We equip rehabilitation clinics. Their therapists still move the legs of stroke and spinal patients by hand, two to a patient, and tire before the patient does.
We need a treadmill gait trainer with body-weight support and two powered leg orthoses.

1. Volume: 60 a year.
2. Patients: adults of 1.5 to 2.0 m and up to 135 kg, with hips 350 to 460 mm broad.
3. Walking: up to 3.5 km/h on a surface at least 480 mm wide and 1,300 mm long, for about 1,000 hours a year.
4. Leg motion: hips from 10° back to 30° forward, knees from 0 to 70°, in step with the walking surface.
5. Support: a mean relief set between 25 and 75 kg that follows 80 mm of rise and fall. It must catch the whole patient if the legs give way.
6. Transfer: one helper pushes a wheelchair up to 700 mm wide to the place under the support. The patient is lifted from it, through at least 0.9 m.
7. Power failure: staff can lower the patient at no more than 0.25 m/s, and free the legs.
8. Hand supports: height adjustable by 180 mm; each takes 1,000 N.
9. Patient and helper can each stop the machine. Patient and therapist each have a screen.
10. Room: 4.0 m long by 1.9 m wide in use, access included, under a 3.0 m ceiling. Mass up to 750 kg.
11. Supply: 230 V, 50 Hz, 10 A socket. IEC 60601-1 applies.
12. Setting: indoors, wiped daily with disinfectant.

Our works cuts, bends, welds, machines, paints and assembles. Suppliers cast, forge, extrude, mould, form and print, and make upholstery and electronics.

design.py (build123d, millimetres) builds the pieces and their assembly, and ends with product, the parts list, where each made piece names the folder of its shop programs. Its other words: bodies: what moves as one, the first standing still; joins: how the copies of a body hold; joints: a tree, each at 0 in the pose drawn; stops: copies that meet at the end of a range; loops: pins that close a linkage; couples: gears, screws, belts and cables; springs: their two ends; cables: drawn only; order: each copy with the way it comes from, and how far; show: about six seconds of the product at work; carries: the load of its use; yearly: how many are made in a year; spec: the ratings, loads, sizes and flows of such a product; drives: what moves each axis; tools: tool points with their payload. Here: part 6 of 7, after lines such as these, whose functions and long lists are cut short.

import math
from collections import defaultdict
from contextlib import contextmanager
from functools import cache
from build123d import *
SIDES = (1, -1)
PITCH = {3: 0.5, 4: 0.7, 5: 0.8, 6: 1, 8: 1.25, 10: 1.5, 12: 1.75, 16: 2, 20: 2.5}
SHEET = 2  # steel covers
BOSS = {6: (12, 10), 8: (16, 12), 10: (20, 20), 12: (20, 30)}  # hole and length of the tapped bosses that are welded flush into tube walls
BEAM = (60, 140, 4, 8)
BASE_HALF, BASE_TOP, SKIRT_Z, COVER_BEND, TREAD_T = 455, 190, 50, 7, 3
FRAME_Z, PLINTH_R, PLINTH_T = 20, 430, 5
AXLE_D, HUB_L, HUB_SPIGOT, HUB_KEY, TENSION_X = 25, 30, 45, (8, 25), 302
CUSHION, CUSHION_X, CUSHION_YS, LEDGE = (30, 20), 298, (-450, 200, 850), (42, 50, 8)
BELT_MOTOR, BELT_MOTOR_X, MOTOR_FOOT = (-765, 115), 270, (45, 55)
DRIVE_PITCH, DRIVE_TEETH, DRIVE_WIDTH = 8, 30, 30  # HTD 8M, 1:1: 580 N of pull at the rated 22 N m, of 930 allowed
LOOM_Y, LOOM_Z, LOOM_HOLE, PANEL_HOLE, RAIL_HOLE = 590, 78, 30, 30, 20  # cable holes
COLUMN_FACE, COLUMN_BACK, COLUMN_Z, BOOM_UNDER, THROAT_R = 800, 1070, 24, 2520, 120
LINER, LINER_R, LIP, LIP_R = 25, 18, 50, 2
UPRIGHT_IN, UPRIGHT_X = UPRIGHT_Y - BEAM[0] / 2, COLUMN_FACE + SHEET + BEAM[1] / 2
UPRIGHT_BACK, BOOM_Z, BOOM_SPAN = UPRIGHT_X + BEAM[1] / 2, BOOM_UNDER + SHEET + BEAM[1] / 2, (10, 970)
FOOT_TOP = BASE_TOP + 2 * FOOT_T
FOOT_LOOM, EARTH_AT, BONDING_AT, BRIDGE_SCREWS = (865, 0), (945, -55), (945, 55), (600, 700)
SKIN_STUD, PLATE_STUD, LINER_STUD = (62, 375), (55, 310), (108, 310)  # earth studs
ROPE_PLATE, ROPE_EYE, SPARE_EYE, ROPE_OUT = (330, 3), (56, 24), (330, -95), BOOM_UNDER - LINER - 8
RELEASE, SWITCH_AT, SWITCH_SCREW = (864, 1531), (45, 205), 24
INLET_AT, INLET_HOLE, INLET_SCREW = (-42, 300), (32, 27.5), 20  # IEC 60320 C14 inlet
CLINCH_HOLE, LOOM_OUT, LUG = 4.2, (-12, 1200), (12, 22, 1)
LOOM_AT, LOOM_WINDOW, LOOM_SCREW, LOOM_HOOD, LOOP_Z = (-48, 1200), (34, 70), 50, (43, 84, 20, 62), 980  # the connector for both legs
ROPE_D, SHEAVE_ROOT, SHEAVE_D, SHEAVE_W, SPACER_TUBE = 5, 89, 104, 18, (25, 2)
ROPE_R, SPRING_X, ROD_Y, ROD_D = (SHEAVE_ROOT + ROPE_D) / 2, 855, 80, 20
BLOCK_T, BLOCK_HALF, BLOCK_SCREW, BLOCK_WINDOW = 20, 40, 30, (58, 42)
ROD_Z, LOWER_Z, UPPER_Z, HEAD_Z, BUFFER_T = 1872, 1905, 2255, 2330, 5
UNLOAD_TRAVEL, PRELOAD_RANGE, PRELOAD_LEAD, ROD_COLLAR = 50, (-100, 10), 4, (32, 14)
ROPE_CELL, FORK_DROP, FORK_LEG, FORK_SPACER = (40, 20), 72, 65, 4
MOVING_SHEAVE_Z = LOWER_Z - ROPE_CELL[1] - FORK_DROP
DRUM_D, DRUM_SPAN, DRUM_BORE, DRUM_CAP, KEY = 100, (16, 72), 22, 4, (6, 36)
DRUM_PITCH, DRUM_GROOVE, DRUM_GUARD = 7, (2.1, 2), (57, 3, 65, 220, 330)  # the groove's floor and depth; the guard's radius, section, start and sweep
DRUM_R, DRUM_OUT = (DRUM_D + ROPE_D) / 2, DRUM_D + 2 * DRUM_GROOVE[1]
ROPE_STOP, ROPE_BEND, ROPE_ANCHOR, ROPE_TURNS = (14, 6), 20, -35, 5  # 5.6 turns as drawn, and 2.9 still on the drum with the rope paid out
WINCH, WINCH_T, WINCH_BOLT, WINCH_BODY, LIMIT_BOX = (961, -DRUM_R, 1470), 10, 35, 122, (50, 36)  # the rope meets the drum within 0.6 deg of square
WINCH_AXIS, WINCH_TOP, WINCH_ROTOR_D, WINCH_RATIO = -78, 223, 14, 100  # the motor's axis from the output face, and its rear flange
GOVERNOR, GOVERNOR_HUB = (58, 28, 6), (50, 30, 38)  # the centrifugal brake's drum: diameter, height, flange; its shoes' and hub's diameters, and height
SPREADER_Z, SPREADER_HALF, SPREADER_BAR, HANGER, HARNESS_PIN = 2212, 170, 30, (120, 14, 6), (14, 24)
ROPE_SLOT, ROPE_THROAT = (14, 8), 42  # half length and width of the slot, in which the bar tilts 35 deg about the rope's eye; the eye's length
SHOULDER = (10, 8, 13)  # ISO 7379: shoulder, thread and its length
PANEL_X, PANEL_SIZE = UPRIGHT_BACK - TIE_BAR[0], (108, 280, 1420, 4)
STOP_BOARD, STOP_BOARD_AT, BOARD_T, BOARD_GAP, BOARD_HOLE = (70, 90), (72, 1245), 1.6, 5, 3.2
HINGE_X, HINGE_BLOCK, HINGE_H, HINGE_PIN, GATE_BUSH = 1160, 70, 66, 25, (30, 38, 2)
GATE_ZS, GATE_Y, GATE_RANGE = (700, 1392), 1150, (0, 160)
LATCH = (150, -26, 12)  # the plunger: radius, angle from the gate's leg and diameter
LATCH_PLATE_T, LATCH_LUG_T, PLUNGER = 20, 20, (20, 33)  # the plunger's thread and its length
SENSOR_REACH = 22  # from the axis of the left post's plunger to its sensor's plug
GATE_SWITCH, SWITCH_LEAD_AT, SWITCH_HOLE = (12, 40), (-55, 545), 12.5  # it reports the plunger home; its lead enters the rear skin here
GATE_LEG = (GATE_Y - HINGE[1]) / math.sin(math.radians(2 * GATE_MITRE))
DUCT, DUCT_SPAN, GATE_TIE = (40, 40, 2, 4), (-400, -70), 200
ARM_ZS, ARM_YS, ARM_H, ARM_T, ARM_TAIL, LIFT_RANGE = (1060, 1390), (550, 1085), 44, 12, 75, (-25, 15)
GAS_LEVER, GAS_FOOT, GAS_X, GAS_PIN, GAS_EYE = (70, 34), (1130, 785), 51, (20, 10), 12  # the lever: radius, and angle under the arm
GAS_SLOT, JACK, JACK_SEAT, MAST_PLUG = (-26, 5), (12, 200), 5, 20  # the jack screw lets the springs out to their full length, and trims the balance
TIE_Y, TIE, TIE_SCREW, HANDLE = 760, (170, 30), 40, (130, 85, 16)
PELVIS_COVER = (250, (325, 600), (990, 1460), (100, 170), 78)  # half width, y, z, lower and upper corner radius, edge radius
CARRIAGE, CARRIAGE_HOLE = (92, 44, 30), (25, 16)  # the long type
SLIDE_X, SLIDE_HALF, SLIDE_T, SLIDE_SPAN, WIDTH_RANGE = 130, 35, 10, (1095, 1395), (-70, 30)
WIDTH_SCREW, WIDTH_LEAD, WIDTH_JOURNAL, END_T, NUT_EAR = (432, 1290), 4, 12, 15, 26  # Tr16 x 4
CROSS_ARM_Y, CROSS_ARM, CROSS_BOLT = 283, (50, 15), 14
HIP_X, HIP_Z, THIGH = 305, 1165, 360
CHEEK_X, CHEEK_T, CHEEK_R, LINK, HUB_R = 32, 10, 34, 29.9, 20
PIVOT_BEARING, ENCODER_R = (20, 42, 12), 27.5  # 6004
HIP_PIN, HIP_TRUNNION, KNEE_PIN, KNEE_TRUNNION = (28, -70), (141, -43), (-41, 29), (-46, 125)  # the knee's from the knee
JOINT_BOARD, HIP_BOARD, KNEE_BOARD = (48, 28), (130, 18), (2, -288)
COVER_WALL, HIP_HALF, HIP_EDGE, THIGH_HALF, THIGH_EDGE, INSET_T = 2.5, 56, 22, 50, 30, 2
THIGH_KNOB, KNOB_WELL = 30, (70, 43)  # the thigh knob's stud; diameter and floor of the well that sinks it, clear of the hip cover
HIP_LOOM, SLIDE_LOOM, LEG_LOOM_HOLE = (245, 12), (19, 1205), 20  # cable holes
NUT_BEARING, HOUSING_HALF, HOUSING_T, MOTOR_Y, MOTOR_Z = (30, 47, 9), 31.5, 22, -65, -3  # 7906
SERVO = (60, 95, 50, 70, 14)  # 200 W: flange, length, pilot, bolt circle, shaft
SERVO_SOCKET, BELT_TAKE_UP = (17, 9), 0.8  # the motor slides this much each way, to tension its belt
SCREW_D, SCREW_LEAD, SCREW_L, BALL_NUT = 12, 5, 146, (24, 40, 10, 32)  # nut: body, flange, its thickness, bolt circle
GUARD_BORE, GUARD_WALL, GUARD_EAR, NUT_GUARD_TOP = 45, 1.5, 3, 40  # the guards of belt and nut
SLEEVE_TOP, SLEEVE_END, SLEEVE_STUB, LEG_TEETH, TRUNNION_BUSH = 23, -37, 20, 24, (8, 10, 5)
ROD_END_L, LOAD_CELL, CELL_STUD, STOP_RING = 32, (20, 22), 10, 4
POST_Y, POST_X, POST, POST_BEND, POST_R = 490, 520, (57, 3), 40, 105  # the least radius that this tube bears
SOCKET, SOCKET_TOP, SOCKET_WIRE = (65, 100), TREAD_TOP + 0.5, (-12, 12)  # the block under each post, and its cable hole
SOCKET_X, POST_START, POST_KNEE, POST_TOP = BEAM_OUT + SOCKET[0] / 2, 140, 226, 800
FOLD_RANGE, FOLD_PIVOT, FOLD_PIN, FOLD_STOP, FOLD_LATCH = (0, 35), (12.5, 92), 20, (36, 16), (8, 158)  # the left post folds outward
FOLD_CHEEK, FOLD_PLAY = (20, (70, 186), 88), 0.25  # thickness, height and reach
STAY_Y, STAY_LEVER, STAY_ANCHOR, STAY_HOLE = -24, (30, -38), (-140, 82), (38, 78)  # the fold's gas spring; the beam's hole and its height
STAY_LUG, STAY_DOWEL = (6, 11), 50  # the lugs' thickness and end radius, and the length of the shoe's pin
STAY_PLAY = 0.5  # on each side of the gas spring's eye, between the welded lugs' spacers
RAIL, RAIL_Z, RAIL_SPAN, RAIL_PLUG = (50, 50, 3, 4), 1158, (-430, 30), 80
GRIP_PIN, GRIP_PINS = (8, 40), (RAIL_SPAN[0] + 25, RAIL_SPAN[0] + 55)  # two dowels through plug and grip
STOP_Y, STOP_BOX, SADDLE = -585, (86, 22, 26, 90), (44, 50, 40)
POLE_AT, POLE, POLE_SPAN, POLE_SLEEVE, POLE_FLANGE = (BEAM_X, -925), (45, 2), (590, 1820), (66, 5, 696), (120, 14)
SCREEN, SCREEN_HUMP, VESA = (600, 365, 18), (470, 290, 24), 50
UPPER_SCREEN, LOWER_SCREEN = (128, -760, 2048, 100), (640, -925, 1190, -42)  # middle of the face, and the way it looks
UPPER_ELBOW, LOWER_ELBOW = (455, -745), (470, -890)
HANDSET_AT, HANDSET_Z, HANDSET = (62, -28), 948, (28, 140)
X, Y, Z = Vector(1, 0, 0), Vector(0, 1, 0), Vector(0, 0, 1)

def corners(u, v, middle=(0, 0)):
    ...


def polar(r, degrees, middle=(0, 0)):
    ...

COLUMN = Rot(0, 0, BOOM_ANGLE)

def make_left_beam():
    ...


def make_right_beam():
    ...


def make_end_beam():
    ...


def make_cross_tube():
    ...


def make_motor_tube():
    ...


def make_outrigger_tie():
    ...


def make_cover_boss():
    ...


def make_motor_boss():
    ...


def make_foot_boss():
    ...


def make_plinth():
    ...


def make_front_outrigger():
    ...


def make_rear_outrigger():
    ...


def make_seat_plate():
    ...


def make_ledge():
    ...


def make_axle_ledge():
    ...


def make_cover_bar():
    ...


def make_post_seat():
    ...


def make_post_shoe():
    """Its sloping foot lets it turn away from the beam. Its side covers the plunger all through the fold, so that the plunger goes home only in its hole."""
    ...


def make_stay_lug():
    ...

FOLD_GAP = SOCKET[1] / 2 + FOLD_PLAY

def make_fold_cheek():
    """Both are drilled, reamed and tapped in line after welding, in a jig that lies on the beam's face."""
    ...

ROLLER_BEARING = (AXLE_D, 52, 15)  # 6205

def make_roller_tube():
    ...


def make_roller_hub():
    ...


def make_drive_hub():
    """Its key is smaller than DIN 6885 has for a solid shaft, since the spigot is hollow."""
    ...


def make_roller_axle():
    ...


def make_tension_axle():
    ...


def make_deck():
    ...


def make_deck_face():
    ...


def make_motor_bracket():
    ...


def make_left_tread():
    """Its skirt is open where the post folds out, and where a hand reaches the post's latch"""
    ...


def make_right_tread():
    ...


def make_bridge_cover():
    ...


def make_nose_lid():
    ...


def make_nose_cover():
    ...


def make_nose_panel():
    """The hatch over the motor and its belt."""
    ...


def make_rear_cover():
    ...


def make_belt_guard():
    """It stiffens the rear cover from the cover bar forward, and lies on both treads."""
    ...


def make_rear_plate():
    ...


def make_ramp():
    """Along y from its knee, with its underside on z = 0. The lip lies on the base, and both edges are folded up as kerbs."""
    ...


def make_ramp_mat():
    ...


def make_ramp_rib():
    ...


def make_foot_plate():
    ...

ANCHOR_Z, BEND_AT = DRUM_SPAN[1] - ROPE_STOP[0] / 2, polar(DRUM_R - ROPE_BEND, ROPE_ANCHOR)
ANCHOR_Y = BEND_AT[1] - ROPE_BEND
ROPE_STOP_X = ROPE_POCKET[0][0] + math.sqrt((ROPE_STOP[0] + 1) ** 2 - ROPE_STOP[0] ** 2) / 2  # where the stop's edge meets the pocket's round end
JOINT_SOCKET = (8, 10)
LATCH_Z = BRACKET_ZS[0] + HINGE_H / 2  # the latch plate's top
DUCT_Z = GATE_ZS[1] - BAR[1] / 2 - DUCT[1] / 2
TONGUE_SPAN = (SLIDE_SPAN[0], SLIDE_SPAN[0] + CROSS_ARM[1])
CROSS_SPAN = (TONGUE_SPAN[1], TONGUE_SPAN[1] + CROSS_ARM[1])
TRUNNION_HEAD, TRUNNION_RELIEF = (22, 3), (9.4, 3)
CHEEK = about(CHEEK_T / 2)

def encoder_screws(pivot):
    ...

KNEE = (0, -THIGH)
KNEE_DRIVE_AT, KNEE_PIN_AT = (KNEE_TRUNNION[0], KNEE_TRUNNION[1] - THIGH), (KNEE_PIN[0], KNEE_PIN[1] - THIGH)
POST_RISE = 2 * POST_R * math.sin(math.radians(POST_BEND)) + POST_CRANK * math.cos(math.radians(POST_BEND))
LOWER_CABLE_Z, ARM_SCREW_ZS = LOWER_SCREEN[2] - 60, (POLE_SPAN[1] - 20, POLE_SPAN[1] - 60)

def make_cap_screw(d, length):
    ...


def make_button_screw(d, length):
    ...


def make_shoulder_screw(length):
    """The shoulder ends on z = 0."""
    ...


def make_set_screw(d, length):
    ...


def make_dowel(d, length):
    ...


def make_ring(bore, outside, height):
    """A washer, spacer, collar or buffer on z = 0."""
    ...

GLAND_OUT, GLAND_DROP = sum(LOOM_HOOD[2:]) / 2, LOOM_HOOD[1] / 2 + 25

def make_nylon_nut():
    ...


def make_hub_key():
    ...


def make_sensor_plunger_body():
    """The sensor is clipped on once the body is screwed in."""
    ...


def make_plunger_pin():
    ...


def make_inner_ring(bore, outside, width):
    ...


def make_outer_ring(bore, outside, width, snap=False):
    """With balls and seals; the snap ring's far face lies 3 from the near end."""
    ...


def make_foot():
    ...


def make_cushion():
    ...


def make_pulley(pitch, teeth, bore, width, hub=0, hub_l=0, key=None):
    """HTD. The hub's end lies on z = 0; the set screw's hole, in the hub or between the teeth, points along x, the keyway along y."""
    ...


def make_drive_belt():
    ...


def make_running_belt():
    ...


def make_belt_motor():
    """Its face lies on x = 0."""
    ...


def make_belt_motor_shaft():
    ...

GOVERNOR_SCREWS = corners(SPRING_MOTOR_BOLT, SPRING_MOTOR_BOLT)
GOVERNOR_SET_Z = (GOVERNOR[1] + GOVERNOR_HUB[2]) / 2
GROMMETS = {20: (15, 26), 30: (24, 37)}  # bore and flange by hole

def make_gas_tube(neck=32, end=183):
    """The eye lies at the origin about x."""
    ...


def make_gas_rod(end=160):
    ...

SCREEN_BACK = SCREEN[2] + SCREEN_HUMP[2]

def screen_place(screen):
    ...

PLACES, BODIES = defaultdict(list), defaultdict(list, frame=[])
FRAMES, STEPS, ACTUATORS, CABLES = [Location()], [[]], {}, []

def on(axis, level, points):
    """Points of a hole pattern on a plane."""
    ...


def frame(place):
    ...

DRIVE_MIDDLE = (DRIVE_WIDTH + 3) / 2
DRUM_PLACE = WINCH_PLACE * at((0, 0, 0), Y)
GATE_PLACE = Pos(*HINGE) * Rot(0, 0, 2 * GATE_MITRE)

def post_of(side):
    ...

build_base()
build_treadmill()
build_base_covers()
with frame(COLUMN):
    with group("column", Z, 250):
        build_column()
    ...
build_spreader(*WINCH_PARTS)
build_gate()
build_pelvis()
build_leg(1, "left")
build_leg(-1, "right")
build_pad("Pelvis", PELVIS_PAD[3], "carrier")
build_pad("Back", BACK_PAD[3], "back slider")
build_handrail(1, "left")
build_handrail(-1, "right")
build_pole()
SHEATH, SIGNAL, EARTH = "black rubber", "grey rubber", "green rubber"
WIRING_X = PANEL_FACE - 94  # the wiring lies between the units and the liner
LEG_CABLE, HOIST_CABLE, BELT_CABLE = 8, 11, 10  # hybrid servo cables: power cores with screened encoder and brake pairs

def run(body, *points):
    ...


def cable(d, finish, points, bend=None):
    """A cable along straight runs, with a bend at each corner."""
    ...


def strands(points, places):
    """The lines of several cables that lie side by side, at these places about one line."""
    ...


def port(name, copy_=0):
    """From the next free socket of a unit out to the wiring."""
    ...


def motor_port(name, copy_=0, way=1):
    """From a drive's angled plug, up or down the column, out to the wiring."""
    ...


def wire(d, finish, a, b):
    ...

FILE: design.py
def lay_panel():
    servos = [("Servo drive", k) for k in range(6)]
    with frame(COLUMN):
        (y, z), (inlet_y, inlet_z) = SWITCH_AT, INLET_AT
        back = COLUMN_BACK - 30
        cable(6, SHEATH, run("frame", (back, inlet_y, inlet_z + 6), (back - 35, inlet_y, inlet_z + 6), (back - 35, 0, inlet_z + 6),
                (back + 15, y, inlet_z - 20), (back + 15, y, z + 11.2)))
        cable(3, EARTH, run("frame", (back, inlet_y, inlet_z - 8), (EARTH_AT[0] + 55, inlet_y, inlet_z - 8),
                (EARTH_AT[0] + 55, EARTH_AT[1], FOOT_TOP + 3.8), (EARTH_AT[0] + LUG[1], EARTH_AT[1], FOOT_TOP + 3.8)))
        # The skins, the electrical plate and the liner have earth leads of their own; the liner's has a loop, so that it can be stood aside
        barrel, skin_x = LUG[2] + 2.8, COLUMN_BACK - SHEET - LUG[2] - 2.8
        lugs = [(skin_x, s * SKIN_STUD[0], SKIN_STUD[1]) for s in SIDES] + [(PANEL_X + barrel, *PLATE_STUD), (COLUMN_FACE - LINER + SHEET + barrel, *LINER_STUD)]
        for k, ((u, v, w), turn) in enumerate(zip(lugs, BONDING_TURNS)):
            level, near, far = FOOT_TOP + barrel + k * LUG[2], polar(LUG[1], turn, BONDING_AT), polar(LUG[1] + 20, turn, BONDING_AT)
            low = w - LUG[1] - 15
            loop = [(u + 50, v, low), (u + 50, v, low + 170), (u + 80, v, low + 170), (u + 80, v, low - 15)] * (u < COLUMN_FACE)
            cable(3, EARTH, run("frame", (u, v, w - LUG[1]), (u, v, low), *loop, (*far, low - 15), (*far, level), (*near, level)))
        feed = run("frame", (back, y, z + 11.2), (back, y, FOOT_TOP + 32), (WIRING_X, y, FOOT_TOP + 32), (WIRING_X, y, FOOT_TOP + 240))
    cable(6, SHEATH, feed + port("Mains filter")[::-1])
    for a, b in ((("Transformer",), ("Mains filter",)), (("Transformer",), ("Contactor", 0)), (("Transformer",), ("Control supply",)),
                 (("Contactor", 0), ("Contactor", 1)), (("Contactor", 1), ("Drive supply",)), (("Contactor", 1), ("Belt drive",))):
        wire(6, SHEATH, a, b)
    for load in servos + [("Brake chopper",)]:
        wire(6, SHEATH, ("Drive supply",), load)
    brakes = [("Control supply",), ("Contactor", 0), ("Contactor", 1), *servos[4:]]
    for a, b in zip(brakes, brakes[1:]):
        wire(4, SIGNAL, a, b)
    for a, b in zip([("Computer",), ("Belt drive",), *servos], [("Belt drive",), *servos]):
        wire(4, SIGNAL, a, b)
    for a, b in ((("Control supply",), ("Computer",)), (("Stop board",), ("Control supply",)), (("Stop board",), ("Contactor", 0)),
                 (("Stop board",), ("Contactor", 1)), (("Stop board",), ("Computer",))):
        wire(4, SIGNAL, a, b)
    (y, z), (u, v), gap = SWITCH_LEAD_AT, polar(*LATCH[:2]), -(PANEL_SIZE[0] + UPRIGHT_IN) / 2
    with frame(COLUMN):
        lead = run("frame", (HINGE_X + v, -u, LATCH_Z - LATCH_PLATE_T - GATE_SWITCH[1]), (HINGE_X + v, -u, z), (COLUMN_BACK + 50, y, z), (COLUMN_BACK - 50, y, z),
                (UPRIGHT_BACK + 20, gap, z), (WIRING_X, gap, z), (WIRING_X, -90, z + 100))
    cable(4, SIGNAL, lead + port("Computer")[::-1])


def wound_rope():
    """From where it meets the drum through its stop; the knot behind that isn't drawn"""
    sweep_, count = 360 * ROPE_TURNS + 180 - ROPE_ANCHOR, 45
    level = lambda turned_by: ANCHOR_Z - DRUM_PITCH * (sweep_ - turned_by) / 360
    r, corner = DRUM_R / math.cos(math.radians(sweep_ / count / 2)), BEND_AT[0] + ROPE_BEND * math.tan(math.radians(45 + ROPE_ANCHOR / 2))
    coils = [(*polar(r, 180 - angle), level(angle)) for k in range(count) for angle in [sweep_ * (k + 0.5) / count]]
    with frame(COLUMN * DRUM_PLACE):
        return run("frame", (-DRUM_R, -100, level(0)), *coils, (*polar(DRUM_R, ROPE_ANCHOR), ANCHOR_Z), (corner, ANCHOR_Y, ANCHOR_Z),
                (ROPE_STOP_X - ROPE_STOP[1], ANCHOR_Y, ANCHOR_Z))


def lay_weight_support():
    x, y, z = WINCH
    hoist, spring, cell, limits = motor_port("Servo drive", 4), motor_port("Servo drive", 5), port("Computer"), (port("Servo drive", 4), port("Contactor", 0))
    motor_x, socket_z, coils = x + WINCH_AXIS, HEAD_Z + BLOCK_T + 90, wound_rope()
    box_x, box_z = x - WINCH_BODY - LIMIT_BOX[1] / 2, z - LIMIT_BOX[0] / 2
    with frame(COLUMN):
        cable(HOIST_CABLE, SHEATH, hoist + run("frame", (WIRING_X, 26, z + 120), (motor_x, 26, z + 120), (motor_x, y + 40, z + 120)))
        for s, start in zip(SIDES, limits):
            cable(4, SIGNAL, start + run("frame", (WIRING_X, y + s * 10, box_z - 55), (box_x, y + s * 10, box_z - 25), (box_x, y + s * 10, box_z)))
        cable(HOIST_CABLE, SHEATH, spring + run("frame", (WIRING_X, 78, socket_z), (SPRING_X, 78, socket_z), (SPRING_X, 40, socket_z)))
        level = LOWER_Z - ROPE_CELL[1] / 2
        # The load cell's lead is tied under the rod block, and hangs from there in a free loop that takes up the slide's stroke
        tie_z, loop_z = ROD_Z - 15, level - 140
        cable(3, SIGNAL, cell + run("frame", (WIRING_X, -90, z), (WIRING_X, -90, tie_z), (WIRING_X, -38, tie_z), (WIRING_X, -38, loop_z))
              + run("pulley slide", (SPRING_X, -38, loop_z), (SPRING_X, -38, level), (SPRING_X, -ROPE_CELL[0] / 2, level)), 25)
        cable(4, SHEATH, run("frame", (RELEASE[0], UPRIGHT_IN - 6, RELEASE[1]), (RELEASE[0], 60, RELEASE[1]), (motor_x, 60, z + 170),
                (motor_x, y + 48, z + 170)), 40)  # pulls the brake open
        top, low = BOOM_Z + ROPE_R, MOVING_SHEAVE_Z - ROPE_R
        rope = run("spreader", (0, 0, SPREADER_Z + ROPE_THROAT)) + run("frame", (0, 0, ROPE_OUT), (0, 0, top), (SPRING_X - ROPE_R, 0, top))
        rope += run("pulley slide", (SPRING_X - ROPE_R, 0, low), (SPRING_X + ROPE_R, 0, low))
        rope += run("frame", (SPRING_X + ROPE_R, 0, top), (SPRING_X + 3 * ROPE_R, 0, top), (SPRING_X + 3 * ROPE_R, 0, BOOM_Z - 60))
        cable(ROPE_D, "black plastic", rope + coils, ROPE_R)


def lay_base():
    starts = [port("Stop board"), port("Stop board"), motor_port("Belt drive", way=-1), port("Computer"), port("Computer"), port("Computer")]
    with frame(COLUMN):
        down = run("frame", (*FOOT_LOOM, FOOT_TOP + 22), (*FOOT_LOOM, LOOM_Z))
        starts = [start + run("frame", (WIRING_X, y, FOOT_TOP + 200), (WIRING_X, y, FOOT_TOP + 22)) for start, y in zip(starts, (22, 32, -45, -30, -20, 12))]
    lines = strands(down + run("frame", (-BASE_HALF, LOOM_Y, LOOM_Z), (0, LOOM_Y, LOOM_Z)), [(8.5, -2), (-8.5, -2), (0, -5.5), (4, 5), (-4, 5), (9, 3.5)])
    left, right, motor, *screens, latch = [start + line for start, line in zip(starts, lines)]
    end, x, y, z = latch[-1][1], SOCKET_X + FOLD_LATCH[0], POST_Y + FOLD_GAP + PLUNGER[1] + 5, FOLD_LATCH[1] - SENSOR_REACH
    cable(3, SIGNAL, latch + run("frame", (x, end.Y, end.Z), (x, y, z - 20), (x, y, z)))
    left += run("frame", (SOCKET_X, LOOM_Y, LOOM_Z), (SOCKET_X, LOOM_Y - 28, LOOM_Z - 20))  # slack for the fold
    for s, side, line in ((1, "left", left), (-1, "right", right[:-2])):
        crank, x = POST_KNEE + POST_R * math.tan(math.radians(POST_BEND / 2)), s * (SOCKET_X + SOCKET_WIRE[0])
        line += run(post_of(side), (x, POST_Y, LOOM_Z - 20), (x, POST_Y, POST_START + 20), (s * SOCKET_X, POST_Y, crank),
                (s * POST_X, POST_Y, 2 * POST_KNEE + POST_RISE - crank))
        over = GRIP_PIN[0] / 2 + 2.5  # it passes over the grip's dowels
        with frame(Pos(s * POST_X, POST_Y, RAIL_Z)):  # a coiled cord, which takes up the rail's height; it is drawn straight
            cable(4, SIGNAL, line + run(f"{side} rail", (0, 0, over), (0, RAIL_SPAN[0], over), (0, STOP_Y + 60, 0), (0, STOP_Y, 0), (0, STOP_Y, SADDLE[2] / 2)), 13)
    y, z = BELT_MOTOR
    cable(BELT_CABLE, SHEATH, motor + run("frame", (0, y + 60, LOOM_Z), (0, y - 43, z), (BELT_MOTOR_X - 215, y - 43, z)))
    with frame(Pos(*POLE_AT)):
        entry, over = LOOM_Y - POLE_AT[1], STAY_HOLE[1] + STAY_HOLE[0]  # in the beam they pass over the fold's gas spring
        up = strands(run("frame", (-80, entry, LOOM_Z), (0, entry, LOOM_Z), (0, entry - 30, LOOM_Z), (0, entry - 80, over), (0, 0, over), (0, 0, HANDSET_Z)),
                [(3.5, 0), (-3.5, 0)])
        top, elbow = POLE_SPAN[1], Vector(UPPER_ELBOW) - Vector(POLE_AT)
        ends = [run("frame", (0, 0, top - 120), (0, 0, top + 66), elbow * 0.75 + Z * (top + 100), elbow + Vector(-40, -10, top + 146)),
                run("frame", (0, 0, LOWER_CABLE_Z - 60), (0, 0, LOWER_CABLE_Z), (0, 55, LOWER_CABLE_Z), (25, 55, LOWER_SCREEN[2]),
                        (130, 75, LOWER_SCREEN[2]), (200, 115, LOWER_SCREEN[2]))]
    for line, rise, end, screen, way_in in zip(screens, up, ends, (UPPER_SCREEN, LOWER_SCREEN),
            ([(-165, 0, -33), (-SCREEN_BACK - 45, VESA + 16, -10)], [(-SCREEN_BACK - 45, VESA + 16, 0)])):
        with frame(screen_place(screen)):
            cable(6, SIGNAL, line + rise + end + run("frame", *way_in, (-SCREEN_BACK, *way_in[-1][1:])))


def board_socket(board_at, u, v, lead):
    """Into a side-entry socket on the upper (v = 1) or lower edge of a joint board."""
    x, y, z = BOARD_GAP + BOARD_T - CHEEK_X + 2.1, board_at[0] + u * JOINT_SOCKET[0], board_at[1] + v * JOINT_SOCKET[1]
    return (x, y, z + v * lead), (x, y, z)


def lay_leg(s, side, hip_motor, knee_motor, sensors):
    slide, thigh, lower = (f"{side} {part}" for part in ("slide", "thigh", "lower thigh"))
    x, z = s * (SLIDE_X + SLIDE_LOOM[0]), SLIDE_LOOM[1]
    way = run("carrier", (s * 42, ARM_YS[0] + 70, 1335), (s * 42, ARM_YS[0] + 5, 1305), (s * 55, ARM_YS[0] + 8, z - 60))
    way += run(slide, (x, ARM_YS[0] + 8, z - 60), (x, ARM_YS[0] + 8, z), (x, WIDTH_SCREW[0], z), (x, PELVIS_COVER[1][0] + 25, TONGUE_SPAN[1] + 10),
            (x, CROSS_ARM_Y + 10, CROSS_SPAN[1] + 24),
               (x + s * 20, HIP_LOOM[0], HIP_Z + HIP_LOOM[1]), (s * (HIP_X - HIP_HALF - 10), HIP_LOOM[0], HIP_Z + HIP_LOOM[1]))
    hip_motor, knee_motor, sensors = [line + strand for line, strand in zip((hip_motor, knee_motor, sensors), strands(way, [(4.1, -1), (-4.1, -1), (0, 4.5)]))]
    ends = {}
    for name in ("hip", "knee"):
        place, shoulder = ACTUATORS[f"{side} {name}"]
        x, y, z = SERVO_SOCKET[0], MOTOR_Y + SERVO_SOCKET[1], MOTOR_Z + SERVO[1] + 5
        cell, out = shoulder - LOAD_CELL[1] / 2, 1 if name == "hip" else -1
        with frame(place):
            ends[name] = run(f"{side} {name} drive", (x, y + 24, z), (x, y, z)), run(f"{side} {name} rod", (out * LOAD_CELL[0] / 2, 0, cell),
                    (out * 23, 0, cell))
    # Both cables to the knee have a loop in the thigh's shell, which the thigh's length draws out. The motor's hangs between motor and screw, above the nut's guard
    with frame(ACTUATORS[f"{side} knee"][0]):
        low = NUT_GUARD_TOP + LEG_CABLE
        slack = run(f"{side} knee drive", (-27, -24, low), (27, -24, low), (SERVO_SOCKET[0], -24, MOTOR_Z + SERVO[1] + 5))
    with frame(Pos(s * HIP_X, 0, HIP_Z)):
        y, z = HIP_LOOM
        cable(LEG_CABLE, SHEATH, hip_motor + run(slide, (-SERVO_SOCKET[0], y, z)) + ends["hip"][0])
        cable(LEG_CABLE, SHEATH, knee_motor + run(slide, (-s * 8, y - 2, z), (-6, 170, 28), (-6, 70, 32), (-21, 30, 32), (-21, -28, 24))
              + run(thigh, (-21, -24, -30), (-21, -8, -65)) + run(lower, (-21, -14, -101), (-21, -80, -101)) + slack + ends["knee"][0][1:])
        cable(4, SIGNAL, sensors + run(slide, (-s * 12, y, z + 2), (-12, 190, 46), *board_socket(HIP_BOARD, 1, 1, 18)))
        cable(4, SIGNAL, run(slide, *board_socket(HIP_BOARD, -1, 1, 18)[::-1], (-23, 50, 42), (-21, 24, 0)) + run(thigh, (-21, 14, -50), (-21, 20, -85))
              + run(lower, (-16, 35, -108), (-13, 35, -298), (13, 38, -298), (13, 42, -208), (-13, 44, -208), (-13, 44, -262),
                      *board_socket(KNEE_BOARD, 1, 1, 16)))
        face = (CHEEK_X + LINK / 2) / 2
        rim = ENCODER_R + 3.5
        # The hip's load cell moves with the rod: its lead rises in a free loop beside the cheek, and is tied only at the board
        cable(3, SIGNAL, ends["hip"][1] + run(slide, (-23, 50, -30), (-23, 50, 18), (-23, 90, 18), (-23, 90, -10), *board_socket(HIP_BOARD, -1, -1, 18)), 14)
        cable(3, SIGNAL, run(slide, (face, rim, 0), (face, 100, 0), (-5, HIP_BOARD[0], -5), *board_socket(HIP_BOARD, 1, -1, 13)))
        cable(3, SIGNAL, ends["knee"][1] + run(lower, (-23, -36, -322), *board_socket(KNEE_BOARD, -1, -1, 24)))
        cable(3, SIGNAL, run(lower, (face, *polar(rim, 45, KNEE)), (face, *polar(rim + 20, 45, KNEE)), (-12, 36, -320), *board_socket(KNEE_BOARD, 1, -1, 24)))

def lay_legs():
    """The loom parts at a connector on the column's back, so that gate and legs come off as one."""
    sizes = [LEG_CABLE, LEG_CABLE, 4] * 2
    places = [polar(r, angle + turn) for turn in (0, 180) for r, angle in ((5.7, 45), (5.7, -45), (8.9, 0))]
    starts = [line for k in (0, 2) for line in (motor_port("Servo drive", k), motor_port("Servo drive", k + 1), port("Computer"))]
    y, z = LOOM_AT
    with frame(COLUMN):
        inside = run("frame", (WIRING_X, *LOOM_OUT), (PANEL_X + 40, *LOOM_OUT), (COLUMN_BACK - 70, y, z), (COLUMN_BACK - 25, y, z))
        way = run("frame", (COLUMN_BACK + GLAND_OUT, y, z - GLAND_DROP), (COLUMN_BACK + GLAND_OUT, y, LOOP_Z))  # a loop for the gate's swing
    for d, start, line in zip(sizes, starts, strands(inside, places)):
        cable(d, SHEATH if d == LEG_CABLE else SIGNAL, start + line)
    with frame(GATE_PLACE):
        way += run("gate", (GATE_TIE, -DUCT[0], LOOP_Z), (GATE_TIE, -DUCT[0], DUCT_Z), (GATE_LEG, 0, DUCT_Z))
    way += run("gate", (-45, GATE_Y, DUCT_Z), (-45, ARM_YS[1] - 5, DUCT_Z - 8), (0, ARM_YS[1] - 55, DUCT_Z - 8))
    way += run("upper arms", (0, TIE_Y + 150, ARM_ZS[1] - 36), (0, TIE_Y - 90, ARM_ZS[1] - 36))
    lines = strands(way, places)
    lay_leg(1, "left", *lines[:3])
    lay_leg(-1, "right", *lines[3:])


lay_panel()
lay_weight_support()
lay_base()
lay_legs()


# ---------------------------------------------------------------- pieces

STEEL, TURNING, SHEET_STEEL, STAINLESS, ALU, ALU_SHEET = "mild steel S235", "steel C45", "steel DC01", "stainless steel 304", "aluminium 6061-T6", "aluminium 5052-H32"
STRONG_STEEL, ALLOY, LAMINATE = "structural steel S355", "alloy steel 42CrMo4", "phenolic laminate"
WHITE, GREY, DARK, BLACK, ORANGE, ZINC, ANODISED = "white paint", "#c8c8c8 paint", "dark grey paint", "black paint", "#f47b20 plastic", "zinc steel", "aluminium"


def made(material, finish, *names, **words):
    return {name: {"folder": name.lower().replace(" ", "_"), "material": material, "finish": finish, **words} for name in names}


def thread(male, d, start, end, pitch=None):
    return {"male": male, "d": d, "pitch": pitch or PITCH[d], "from": list(start), "to": list(end)}


def tapped(d, points, way, depth):
    return [thread(False, d, p, Vector(p) + way * depth) for p in points]


def stud(d, length):
    return [thread(True, d, (0, 0, 0), (0, 0, -length))]


def bought(name, material, finish, grams, threads=(), **words):
    return {"bought": name, "material": material, "finish": finish, "grams": grams, **({"threads": list(threads)} if threads else {}), **words}


def rings(kind, name, grams):
    return {f"{kind} {ring} ring": bought(name, "bearing steel", "bright steel", round(grams * share)) for ring, share in (("inner", 0.3), ("outer", 0.7))}


LEG_SERVO, LEG_BALL_SCREW = "servo motor 48 V 200 W, 60 flange, 0.64 N m, 3000 rpm, with encoder", "ball screw and nut 12 x 5, thread 146 long"
BELT_SERVO, WINCH_SERVO = "servo motor 230 V 750 W with planetary gearbox 10:1", "servo motor 48 V 400 W with brake, hand release, second shaft end, right-angle gearbox 100:1 and four geared limit switches"
SPRING_SERVO, WIDTH_UNIT = "servo motor 48 V 400 W with brake and ball screw 16 x 4", "lead screw Tr16 x 4, left and right hand, with two bronze nuts"
LOOM_CONNECTOR, GAS_SPRING = "keyed modular connector for 4 servo and 2 sensor cables", "gas spring with bushed eyes 14/28, stroke 80, length 298, 2050 N"
STOP_STATION, TOUCH_SCREEN, WIRELESS_STOP = "emergency stop station with 90 mm palm head, 2 NC", "touch screen 27 inch, 24 V 30 W, VESA 100", "wireless stop handset"
INDEX_PLUNGER = "index plunger M20x1.5, pin 12, travel 12, with rest position"
SENSOR_PLUNGER = "index plunger M20x1.5, pin 12, travel 12, with rest position and 24 V position sensor"
FOLD_STAY = "gas spring with bushed eyes 14/28, stroke 25, length 178, 1500 N, oil-damped both ways to 10 mm/s"
LOWERING_BRAKE = "centrifugal brake, bore 14, engages at 3400 rpm, 0.5 N m at 3900 rpm, 1 N m at 4400 rpm"
JOINT_ENCODER = "hollow-shaft absolute encoder, bore 20, 17 bit, 5 V"
STANDARDS = {"Cap screw": "ISO4762", "Button screw": "ISO7380", "Cover screw": "ISO7380", "Hatch screw": "ISO7380", "Set screw": "ISO4026",
        "Hex screw": "ISO4017", "Dowel": "ISO2338", "Threaded rod": "ROD", "Hex nut": "ISO4032", "Thin nut": "ISO4035", "Nylon nut": "ISO7040",
        "Washer": "ISO7089", "Clinch nut": "CLINCH", "Stud": "STUD"}
SCREW_FINISHES = {"Cover screw": WHITE, "Hatch screw": "blackened steel"}

PIECES = {
    **made(STEEL, DARK, "Left beam", "Right beam", "End beam", "Cross tube", "Motor tube", "Plinth", "Ledge", "Axle ledge", "Cover bar", "Post seat",
            "Fold cheek", "Stay lug", "Front outrigger", "Rear outrigger", "Outrigger tie", "Seat plate"),
    **{name: words for boss, d in (("Cover boss", 6), ("Motor boss", 8), ("Lock boss", 10), ("Foot boss", 12))
       for name, words in made(STEEL, GREY if d == 10 else DARK, boss, threads=tapped(d, [(0, 0, 0)], -Z, BOSS[d][1])).items()},
    **made(STEEL, ZINC, "Roller tube", "Motor bracket", "Nose lid", "Sheave spacer", "Fork spacer", "Pivot spacer", "Drum", "Slide plate",
            "Slide tongue", "Slide gusset", "Pelvis post", "Guide flange", "Pelvis guide", "Back guide", "Slide stop", "Electrical plate", "Rail key",
            "Drum cap", "Block shim", "Seam strip", "Rod clamp"),
    **made(TURNING, ZINC, "Roller hub", "Drive hub", "Roller axle", "Tension axle", "Sheave"),
    **made(ALLOY, "blackened steel", "Sheave axle", "Gas spring pin", "Gas foot pin"),
    **made(TURNING, "blackened steel", "Hinge pin", "Upper hinge pin", "Fork pin", "Arm pin", "Nut sleeve", "Pivot shaft"),
    **made(TURNING, "blackened steel", "Trunnion", threads=[thread(True, 12, (0, 0, -TRUNNION_RELIEF[1]), (0, 0, -CHEEK_T))]),
    **made("plywood", "birch", "Deck"),
    **made(LAMINATE, "black plastic", "Deck face"),
    **made(STRONG_STEEL, WHITE, "Left tread", "Right tread"),
    **made(STRONG_STEEL, "chrome", "Riser"),
    **made(ALLOY, "chrome", "Thigh cuff rod", "Shank cuff rod", "Grip tube", "Right grip tube"),
    **made(SHEET_STEEL, WHITE, "Bridge cover", "Rear plate", "Front skin", "Rear skin", "Column top", "Column liner"),
    **made(STRONG_STEEL, GREY, "Rear cover"),
    **made(STEEL, WHITE, "Ramp", "Ramp rib"),
    **made("ABS", "white plastic", "Nose cover", "Boom liner", "Rope plate", "Pelvis front cover", "Pelvis rear cover"),
    **made("ABS", "white plastic", "Left mast cover", "Right mast cover", inside="black paint"),
    **made(STEEL, "#464646 paint", "Nose panel"),
    **made("rubber", "#464646 rubber", "Ramp mat"),
    **made(STEEL, WHITE, "Foot plate", "Front upright", "Rear upright", "Boom tube", "Column tie", "Hinge bracket", "Hinge block", "Winch plate",
            "Drum guard", "Rope keeper", "Nose tab"),
    **made(STEEL, WHITE, "Latch plate", threads=[thread(False, GATE_SWITCH[0], (*polar(*LATCH[:2]), -LATCH_PLATE_T), (*polar(*LATCH[:2]), -LATCH[2]), 1)]),
    **made(STEEL, GREY, "Knuckle", "Gate leg", "Gate bar", "Bar plug", "Gate tie", "Cable duct", "Mast", "Mast plug", "Latch lug", "Stop lug"),
    **made(STEEL, WHITE, "Post ring", "Pole flange", "Pole sleeve"),
    **made(STRONG_STEEL, WHITE, "Rail post"),
    **made(STRONG_STEEL, GREY, "Rail", "Riser sleeve"),
    **made(STEEL, BLACK, "Cross arm", "Belt guard"),
    **made(STEEL, ZINC, "Post shoe", "Pole pad"),
    **made("PA12", "white plastic", "Pulley guard", "Nut guard"),
    **made("PA12", WHITE, "Throat liner", "Thigh shell A", "Thigh shell B", "Left outer hip cover", "Right outer hip cover", "Left inner hip cover",
            "Right inner hip cover"),
    **made("ABS", "black plastic", "Rope eye"),
    **made("acetal (POM)", "white plastic", "Pole bush", "Spring seat", "Spring guide"),
    **made("acrylic", ORANGE, "Hip inset", "Thigh inset"),
    **made("foam", "#f47b20 rubber", "Pelvis pad", "Back pad"),
    **made("foam", "black rubber", "Hip pad"),
    **made("spring steel", "blackened steel", "Unloading spring"),
    **made("FR4", "green", "Stop board", "Joint board"),
    **made(ALU, ANODISED, "Rod block", "Head block", "Pulley plate", "Preload plate", "Sheave fork", "Arm tie", "Pelvis plate", "Handwheel",
            "Pad stem", "Pelvis board", "Back board",
           "Post foot", "Back post", "Back slider", "Actuator housing", "Hip block", "Thigh guide", "Thigh link", "Shank link", "Cuff collar",
           "Lifter arm", "Lifter bar", "Post collar", "Rail plug", "Stop saddle", "Handset shelf", "Handset cup", "Riser stop", "Key plug", "Hanger block"),
    **made(ALU, ANODISED, "Hip cheek", threads=tapped(12, on("X", CHEEK[0], [HIP_TRUNNION]), X, CHEEK_T)),
    **made(ALU, ANODISED, "Thigh cheek", threads=tapped(12, on("X", CHEEK[0], [KNEE_DRIVE_AT]), X, CHEEK_T)),
    **made(ALU, ANODISED, "End plate", threads=tapped(8, [(0, WIDTH_SCREW[0], WIDTH_SCREW[1] - 35)], Z, 29)),
    **made(ALU, BLACK, "Spreader bar", "Upper arm", "Lock arm", "Lower arm", "Cuff holder", "Back cap"),
    **made(ALU_SHEET, BLACK, "Thigh bow", "Calf bow", "Ankle bow"),
    **made(STAINLESS, "stainless steel", "Hanger", "Back rod", "Back stop", "Shank tube", "Shank boss"),
    **made(STAINLESS, "polished stainless steel", "Pole"),
    **{name: {"bought": f"{STANDARDS[kind]} {size}", **({"finish": SCREW_FINISHES[kind]} if kind in SCREW_FINISHES else {})} for name in PLACES
            for kind, _, size in [name.rpartition(" ")] if kind in STANDARDS},
    **{f"Standoff M{d}x{length}": bought(f"hexagon standoff M{d} x {length}, male and female", "steel", ZINC, round(0.025 * d * d * length),
            stud(d, 8) + tapped(d, [(0, 0, length)], -Z, 10))
       for d, length in ((4, 16), (4, 22), (4, 23), (4, 62), (5, 77), (5, 180))},
    **{f"Large washer M{d}": bought(f"large washer ISO 7093 M{d}", "steel", ZINC, grams) for d, grams in ((6, 2.8), (8, 6.2))},
    "Large washer M10": bought("mudguard washer 10.5 x 40 x 3", "steel", ZINC, 27),
    **{f"Knob M{d}x{length}": bought(f"star knob 32 with stud M{d} x {length}", "PA6", "black plastic", 20, stud(d, length))
            for d, length in ((6, 12), (6, 20), (8, THIGH_KNOB))},
    **rings("Roller bearing", "ball bearing 6205-2RS", 128),
    **rings("Sheave bearing", "ball bearing 6304-2RS", 145),
    **rings("Pivot bearing", "ball bearing 6004-2RS NR, with snap ring", 72),
    **rings("Nut bearing", "angular contact bearing 7906", 49),
    "Plunger body": bought(INDEX_PLUNGER, "steel", ZINC, 66, [thread(True, PLUNGER[0], (0, 0, -1), (0, 0, -PLUNGER[1]), 1.5)]),
    "Plunger pin": bought(INDEX_PLUNGER, "steel", "black plastic", 66),
    "Sensor plunger body": bought(SENSOR_PLUNGER, "steel", ZINC, 75, [thread(True, PLUNGER[0], (0, 0, -1), (0, 0, -PLUNGER[1]), 1.5)]),
    "Sensor plunger pin": bought(SENSOR_PLUNGER, "steel", "black plastic", 66),
    "Stay tube": bought(FOLD_STAY, "steel", BLACK, 170),
    "Stay rod": bought(FOLD_STAY, "steel", "chrome", 130),
    "Stay spacer": bought("steel distance sleeve 10.2 x 16 x 12.5", "steel", ZINC, 12),
    **{f"Shoulder screw 10x{length}": bought(f"shoulder screw 10 x {length}, M8, ISO 7379, 12.9", "steel", "blackened steel", grams, stud(*SHOULDER[1:]))
            for length, grams in ((30, 33), (50, 45))},
    "Plunger spacer": bought("distance ring for index plungers, 20.5 x 30 x 13", "steel", ZINC, 38),
    "Hub key": bought("parallel key DIN6885 A 8 x 7 x 25, steel C45", TURNING, "bright steel", 10),
    "Trunnion bush": bought("wrapped composite bush 8 x 10 x 5", "steel", "bronze", 1),
    "Shank knob": bought("thumb screw M6 x 28", "stainless steel", "stainless steel", 15, stud(6, 28)),
    "Thumb screw M6x12": bought("thumb screw M6 x 12", "stainless steel", "stainless steel", 12, stud(6, 12)),
    "Harness pin": bought("stainless distance sleeve 8.4 x 14 x 24", "stainless steel", "stainless steel", 19),
    "Jack screw": bought("socket screw M12 x 200, threaded to the head, 8.8", "steel", "blackened steel", 175, stud(*JACK)),
    "Lift lever": bought("clamping lever 80 with stud M10 x 90", "zinc", BLACK, 160, stud(10, 90)),
    "Lock sleeve": bought("steel distance sleeve 10.5 x 20 x 60", "steel", ZINC, 107),
    "Cuff lever": bought("clamping lever 40 with stud M6 x 14", "zinc", "stainless steel", 30, stud(6, 14)),
    "Rail lever": bought("clamping lever 150 with stud M10 x 16", "zinc", "chrome", 180, stud(10, 16)),
    "Gate lever": bought("clamping lever 80 with stud M10 x 20", "zinc", BLACK, 120, stud(10, 20)),
    "Lock knob": bought("ball knob 46, M8", "bakelite", "black plastic", 65, tapped(8, [(0, 0, 0)], Z, 22)),
    "Handle": bought("bridge handle 130, M8", "aluminium", GREY, 130, tapped(8, [(0, s * HANDLE[0] / 2, 0) for s in SIDES], Z, 16)),
    "Levelling foot": bought("levelling foot M12 x 30, base 60, 500 kg", "steel", "black plastic", 110,
            [thread(True, 12, (0, 0, FRAME_Z), (0, 0, SKIRT_Z - 1))]),
    "Deck cushion": bought("rubber buffer 30 x 20, M8 stud and socket", "rubber", "black rubber", 35,
            stud(8, LEDGE[2]) + tapped(8, [(0, 0, CUSHION[1])], -Z, 10)),
    "Running belt": bought("endless PVC running belt 554 x 3450", "PVC", "#464646 rubber", 5200, flexible=True),
    "Drive belt": bought("timing belt HTD 8M, 30 wide, 576 long", "rubber", "black rubber", 95, flexible=True),
    "Leg belt": bought("timing belt HTD 5M, 9 wide, 250 long", "rubber", "black rubber", 8, flexible=True),
    **{name: bought(f"timing pulley HTD {pitch}M, {teeth} teeth, bore {bore}", "aluminium 6061", ANODISED, grams,
            [thread(False, 4, (bore / 2, 0, level), (hub / 2, 0, level))])
       for name, pitch, teeth, bore, hub, level, grams in (("Roller pulley", DRIVE_PITCH, DRIVE_TEETH, HUB_SPIGOT, 68, DRIVE_MIDDLE, 220),
               ("Motor pulley", DRIVE_PITCH, DRIVE_TEETH, 16, 68, DRIVE_MIDDLE, 340), ("Sleeve pulley", 5, LEG_TEETH, SLEEVE_STUB, 35, 4, 40),
               ("Leg motor pulley", 5, LEG_TEETH, SERVO[4], 30, 4, 45))},
    "Belt motor": bought(BELT_SERVO, "aluminium", BLACK, 4680, tapped(6, on("X", 0, corners(26, 26)), -X, 14)),
    "Belt motor shaft": bought(BELT_SERVO, "steel", "bright steel", 115),
    "Winch motor": bought(WINCH_SERVO, "aluminium", BLACK, 6720, tapped(8, on("Y", 0, corners(WINCH_BOLT, WINCH_BOLT)), -Y, 18)
            + tapped(5, [(x, y + WINCH_AXIS, WINCH_TOP) for x, y in GOVERNOR_SCREWS], -Z, 10)),
    "Winch rotor": bought(WINCH_SERVO, "steel", "bright steel", 300),
    "Lowering brake": bought(LOWERING_BRAKE, "steel", ZINC, 180),
    "Lowering brake hub": bought(LOWERING_BRAKE, "steel", "blackened steel", 300, tapped(4, [(0, -GOVERNOR_HUB[1] / 2, GOVERNOR_SET_Z)], Y, 8)),
    "Winch shaft": bought(WINCH_SERVO, "steel", "bright steel", 640, tapped(8, [(0, 0, DRUM_SPAN[1] - 0.5)], -Z, 21)),
    "Spring motor": bought(SPRING_SERVO, "aluminium", BLACK, 1900),
    "Spring screw": bought(SPRING_SERVO, "bearing steel", "bright steel", 480),
    "Spring nut": bought(SPRING_SERVO, "bearing steel", "grey steel", 190),
    "Guide rod": bought("hardened and ground shaft 20 h6 x 478", "hardened shaft steel", "chrome", 1180),
    "Linear bush": bought("flanged linear ball bush LMF20UU", "bearing steel", "bright steel", 180),
    "Slide buffer": bought("cellular polyurethane buffer 40 x 30, M8 stud, 40 J", "rubber", "#d8a020 rubber", 45, stud(8, 16)),
    "Axle shim": bought("shim ring 10.5 x 25 x 2, picked to suit", "steel", "bright steel", 6),
    "Rope stop": bought("stainless ring 5.5 x 14 x 6 with rounded edges", "stainless steel", "stainless steel", 6),
    "Rod buffer": bought("polyurethane buffer ring 20 x 40 x 5", "rubber", "black rubber", 6),
    "Rod collar": bought("set collar DIN 705 A20", "steel", "blackened steel", 52, tapped(6, [(ROD_D / 2, 0, ROD_COLLAR[1] / 2)], X, 6)),
    "Rope load cell": bought("load cell 10 kN, two M10 studs, with amplifier", "stainless steel", "stainless steel", 190,
            [thread(True, 10, (0, 0, 0), (0, 0, 16)), thread(True, 10, (0, 0, -ROPE_CELL[1]), (0, 0, -ROPE_CELL[1] - 14))]),
    "Rope end": bought("spliced eye of the 12-strand HMPE rope 5 mm, 24 kN, proof-loaded", "HDPE", "black plastic", 3),
    "Release knob": bought("pull cable with ball knob and M10 x 1 panel fitting", "steel", "black plastic", 110,
            [thread(True, 10, (0, 0, -50), (0, 0, -68), 1)]),
    "Transformer": bought("medical isolating transformer 230 V 2.2 kVA, with thermal cut-out and inrush limiter", "steel", BLACK, 17000),
    "Mains filter": bought("mains filter 230 V 10 A", "steel", ZINC, 300),
    "Contactor": bought("contactor 24 V coil, 4 poles 25 A, with linked contacts", "PA6", "grey plastic", 380),
    "Drive supply": bought("power supply 230 V to 48 V 1500 W, 3000 W for 5 s", "aluminium", ANODISED, 2400),
    "Brake chopper": bought("brake chopper 48 V with resistor, 50 W, 1 kW peak", "aluminium", ANODISED, 350),
    "Control supply": bought("power supply 230 V to 24 V 200 W", "aluminium", ANODISED, 450),
    "Servo drive": bought("servo drive 48 V, 10 A rated, 30 A peak, CAN, safe torque off", "aluminium", "black plastic", 450),
    "Belt drive": bought("servo drive 230 V 750 W, CAN, safe torque off", "aluminium", "black plastic", 1000),
    "Computer": bought("fanless industrial computer 24 V 40 W, with CAN, RS-485, a 5 V output and stop radio", "aluminium", DARK, 1200),
    "Board spacer": bought("nylon spacer 3.2 x 6 x 5", "PA6", "white plastic", 0.1),
    "Earth lug": bought("earth ring terminal M6, 2.5 mm2", "copper", "tin", 2),
    "Lock washer": bought("serrated lock washer DIN 6798 A 6.4", "spring steel", ZINC, 0.4),
    **{f"Grommet {hole}x{wall}": bought(f"push-in rubber cable bush, hole {hole}, bore {GROMMETS[hole][0]}, wall {wall}", "rubber", "black rubber", 4,
            flexible=True)
       for hole, wall in ((RAIL_HOLE, RAIL[2]), (LOOM_HOLE, BEAM[2]))},
    "Cable gland": bought("nylon cable gland M12 x 1.5, for 3 to 6.5 mm", "PA6", "grey plastic", 4, [thread(True, 12, (0, 0, 0), (0, 0, -10), 1.5)]),
    "Cable sleeve": bought("nylon shoulder bush 5.5 x 8 x 11", "PA6", "white plastic", 0.5),
    "Mains inlet": bought("IEC 60320 C14 inlet with two fuses 10 A", "PA6", "black plastic", 25),
    "Main switch": bought("rotary main switch 230 V 16 A, two poles", "PA6", ORANGE, 130),
    "Gate switch": bought("single-hole limit switch M12 x 1 with plunger, 24 V, 1 NO", "stainless steel", "stainless steel", 45,
            [thread(True, GATE_SWITCH[0], (0, 0, 0), (0, 0, LATCH[2] + 1 - LATCH_PLATE_T), 1)]),
    "Loom socket": bought(LOOM_CONNECTOR, "aluminium", GREY, 190),
    "Loom plug": bought(LOOM_CONNECTOR, "aluminium", GREY, 280),
    "Gate bush": bought("flanged bronze bush 25 x 30 x 60", "phosphor bronze", "bronze", 120),
    "Arm bush": bought("flanged composite bush 16 x 18 x 12", "steel", "bronze", 7),
    "Gas spring tube": bought(GAS_SPRING, "steel", BLACK, 300),
    "Gas spring rod": bought(GAS_SPRING, "steel", "chrome", 215),
    "Profile rail": bought("profile rail 20, 420 long", "bearing steel", "bright steel", 930),
    "Carriage": bought("long carriage for profile rail 20", "bearing steel", "grey steel", 390, tapped(5, on("Z", CARRIAGE[2], corners(*CARRIAGE_HOLE)), -Z, 7)),
    "Width screw": bought(WIDTH_UNIT, "steel", "bright steel", 700),
    "Left width nut": bought(WIDTH_UNIT, "phosphor bronze", "bronze", 620),
    "Right width nut": bought(WIDTH_UNIT, "phosphor bronze", "bronze", 620),
    "Leg motor": bought(LEG_SERVO, "aluminium", BLACK, 890),
    "Leg motor shaft": bought(LEG_SERVO, "steel", "bright steel", 60),
    "Leg screw": bought(LEG_BALL_SCREW, "bearing steel", "bright steel", 120, stud(8, CELL_STUD) + tapped(6, [(0, 0, SCREW_L)], -Z, 14)),
    "Leg nut": bought(LEG_BALL_SCREW, "bearing steel", "grey steel", 140),
    "Lock nut": bought("bearing lock nut KM4, M20 x 1", "steel", "blackened steel", 19, [thread(False, SLEEVE_STUB, (0, 0, 0), (0, 0, 6), 1)]),
    "Stop ring": bought("polyurethane buffer ring 12 x 18 x 4", "rubber", "#d8a020 rubber", 1),
    "Joint load cell": bought("in-line load cell 3 kN, M8, 350 ohm", "stainless steel", "stainless steel", 40,
            tapped(8, [(0, 0, 0)], Z, CELL_STUD + 0.6) + tapped(8, [(0, 0, LOAD_CELL[1])], -Z, CELL_STUD + 0.6)),
    "Rod end": bought("plain eye end with composite bush, 12 wide, M8 male, bore 8, 10 kN", "steel", ZINC, 48, [thread(True, 8, (0, 0, 17), (0, 0, ROD_END_L + CELL_STUD))]),
    "Encoder": bought(JOINT_ENCODER, "aluminium", BLACK, 60, tapped(3, on("Z", CHEEK_X, encoder_screws((0, 0))), -Z, 8)),
    "Encoder hub": bought(JOINT_ENCODER, "steel", "bright steel", 20),
    "Grip": bought("foam rubber grip 28 x 37 with closed end", "foam", "black rubber", 60),
    "Rail cap": bought("tube plug 50 x 50", "HDPE", "white plastic", 12),
    "Stop button base": bought(STOP_STATION, "PC", "black plastic", 110, tapped(4, [(s * 17.5, 0, 0) for s in SIDES], Z, 12)),
    "Stop button lid": bought(STOP_STATION, "PC", "yellow plastic", 70),
    "Stop button head": bought(STOP_STATION, "PC", "red plastic", 60),
    "Screen": bought(TOUCH_SCREEN, "ABS", "black plastic", 4600, tapped(4, on("X", -SCREEN_BACK, corners(VESA, VESA)), X, 10)),
    "Display": bought(TOUCH_SCREEN, "glass", "#f4f8f8 plastic", 900),
    "Upper screen arm": bought("monitor arm for a pole's top, VESA 100, 9 kg", "aluminium", ANODISED, 2200,
            tapped(6, [(0, POLE[0] / 2 - POLE[1] - 0.3, z) for z in ARM_SCREW_ZS], -Y, 12)),
    "Lower screen arm": bought("monitor arm with pole clamp 45, VESA 100, 9 kg", "aluminium", ANODISED, 1400,
            tapped(6, [(-POLE[0] / 2 - 9.5, 0, LOWER_SCREEN[2] - 18)], X, 9)),
    "Handset": bought(WIRELESS_STOP, "ABS", "black plastic", 90),
    "Handset button": bought(WIRELESS_STOP, "ABS", "red plastic", 5),
}


def copies(name, piece):
    return [place * piece for place in PLACES[name]]


if __name__ == "__main__":
    assembly = Compound(children=[
        *copies("Cross tube", make_cross_tube()),  # Cross tube
        *copies("Motor tube", make_motor_tube()),  # Motor tube
        *copies("Plinth", make_plinth()),  # Plinth
        *copies("Left beam", make_left_beam()),  # Left beam
        *copies("Right beam", make_right_beam()),  # Right beam
        *copies("End beam", make_end_beam()),  # End beam
        *copies("Cover boss", make_cover_boss()),  # Cover boss
        *copies("Ledge", make_ledge()),  # Ledge
        *copies("Axle ledge", make_axle_ledge()),  # Axle ledge
        *copies("Cover bar", make_cover_bar()),  # Cover bar
        *copies("Post seat", make_post_seat()),  # Post seat
        *copies("Fold cheek", make_fold_cheek()),  # Fold cheek
        *copies("Post shoe", make_post_shoe()),  # Post shoe
        *copies("Stay lug", make_stay_lug()),  # Stay lug
        *copies("Stay tube", make_gas_tube(20, 98)),  # Stay tube
        *copies("Stay rod", make_gas_rod(100)),  # Stay rod
        *copies("Dowel 10x50", make_dowel(GAS_PIN[1], STAY_DOWEL)),  # Dowel 10x50
        *copies("Stay spacer", make_ring(SHOULDER[0] + 0.2, 16, (STAY_HOLE[0] - GAS_EYE) / 2 - STAY_PLAY)),  # Stay spacer
        *copies("Shoulder screw 10x50", make_shoulder_screw(50)),  # Shoulder screw 10x50
        *copies("Washer M8", make_ring(8.4, 16, 1.6)),  # Washer M8
        *copies("Nylon nut M8", make_nylon_nut()),  # Nylon nut M8
        *copies("Set screw M10x25", make_set_screw(10, 25)),  # Set screw M10x25
        *copies("Sensor plunger body", make_sensor_plunger_body()),  # Sensor plunger body
        *copies("Sensor plunger pin", make_plunger_pin()),  # Sensor plunger pin
        *copies("Dowel 20x140", make_dowel(20, 140)),  # Dowel 20x140
        *copies("Dowel 16x140", make_dowel(16, 140)),  # Dowel 16x140
        *copies("Plunger spacer", make_ring(PLUNGER[0] + 0.5, 30, PLUNGER[1] - FOLD_CHEEK[0])),  # Plunger spacer
        *copies("Front outrigger", make_front_outrigger()),  # Front outrigger
        *copies("Rear outrigger", make_rear_outrigger()),  # Rear outrigger
        *copies("Outrigger tie", make_outrigger_tie()),  # Outrigger tie
        *copies("Seat plate", make_seat_plate()),  # Seat plate
        *copies("Foot boss", make_foot_boss()),  # Foot boss
        *copies("Motor boss", make_motor_boss()),  # Motor boss
        *copies("Levelling foot", make_foot()),  # Levelling foot
        *copies("Deck cushion", make_cushion()),  # Deck cushion
        *copies("Deck", make_deck()),  # Deck
        *copies("Deck face", make_deck_face()),  # Deck face
        *copies("Running belt", make_running_belt()),  # Running belt
        *copies("Roller tube", make_roller_tube()),  # Roller tube
        *copies("Roller axle", make_roller_axle()),  # Roller axle
        *copies("Roller bearing inner ring", make_inner_ring(*ROLLER_BEARING)),  # Roller bearing inner ring
        *copies("Roller bearing outer ring", make_outer_ring(*ROLLER_BEARING)),  # Roller bearing outer ring
        *copies("Roller hub", make_roller_hub()),  # Roller hub
        *copies("Drive hub", make_drive_hub()),  # Drive hub
        *copies("Hub key", make_hub_key()),  # Hub key
        *copies("Roller pulley", make_pulley(DRIVE_PITCH, DRIVE_TEETH, HUB_SPIGOT, DRIVE_WIDTH, key=HUB_KEY[0])),  # Roller pulley
        *copies("Set screw M4x8", make_set_screw(4, 8)),  # Set screw M4x8
        *copies("Tension axle", make_tension_axle()),  # Tension axle
        *copies("Button screw M8x25", make_button_screw(8, 25)),  # Button screw M8x25
        *copies("Cap screw M10x20", make_cap_screw(10, 20)),  # Cap screw M10x20
        *copies("Cap screw M10x120", make_cap_screw(10, 120)),  # Cap screw M10x120
        *copies("Motor bracket", make_motor_bracket()),  # Motor bracket
        *copies("Belt motor", make_belt_motor()),  # Belt motor
        *copies("Belt motor shaft", make_belt_motor_shaft()),  # Belt motor shaft
        *copies("Button screw M6x16", make_button_screw(6, 16)),  # Button screw M6x16
        *copies("Motor pulley", make_pulley(DRIVE_PITCH, DRIVE_TEETH, 16, DRIVE_WIDTH, key=5)),  # Motor pulley
        *copies("Cap screw M8x16", make_cap_screw(8, 16)),  # Cap screw M8x16
        *copies("Drive belt", make_drive_belt()),  # Drive belt
        *copies("Left tread", make_left_tread()),  # Left tread
        *copies("Right tread", make_right_tread()),  # Right tread
        *copies("Cover screw M4x8", make_button_screw(4, 8)),  # Cover screw M4x8
        *copies("Bridge cover", make_bridge_cover()),  # Bridge cover
        *copies("Nose lid", make_nose_lid()),  # Nose lid
        *copies("Nose cover", make_nose_cover()),  # Nose cover
        *copies("Cover screw M4x12", make_button_screw(4, 12)),  # Cover screw M4x12
        *copies("Nose panel", make_nose_panel()),  # Nose panel
        *copies("Hatch screw M4x10", make_button_screw(4, 10)),  # Hatch screw M4x10
        *copies("Rear cover", make_rear_cover()),  # Rear cover
        *copies("Belt guard", make_belt_guard()),  # Belt guard
        *copies("Rear plate", make_rear_plate()),  # Rear plate
        *copies("Ramp", make_ramp()),  # Ramp
        *copies("Ramp rib", make_ramp_rib()),  # Ramp rib
        *copies("Ramp mat", make_ramp_mat()),  # Ramp mat
        *copies("Foot plate", make_foot_plate()),  # Foot plate
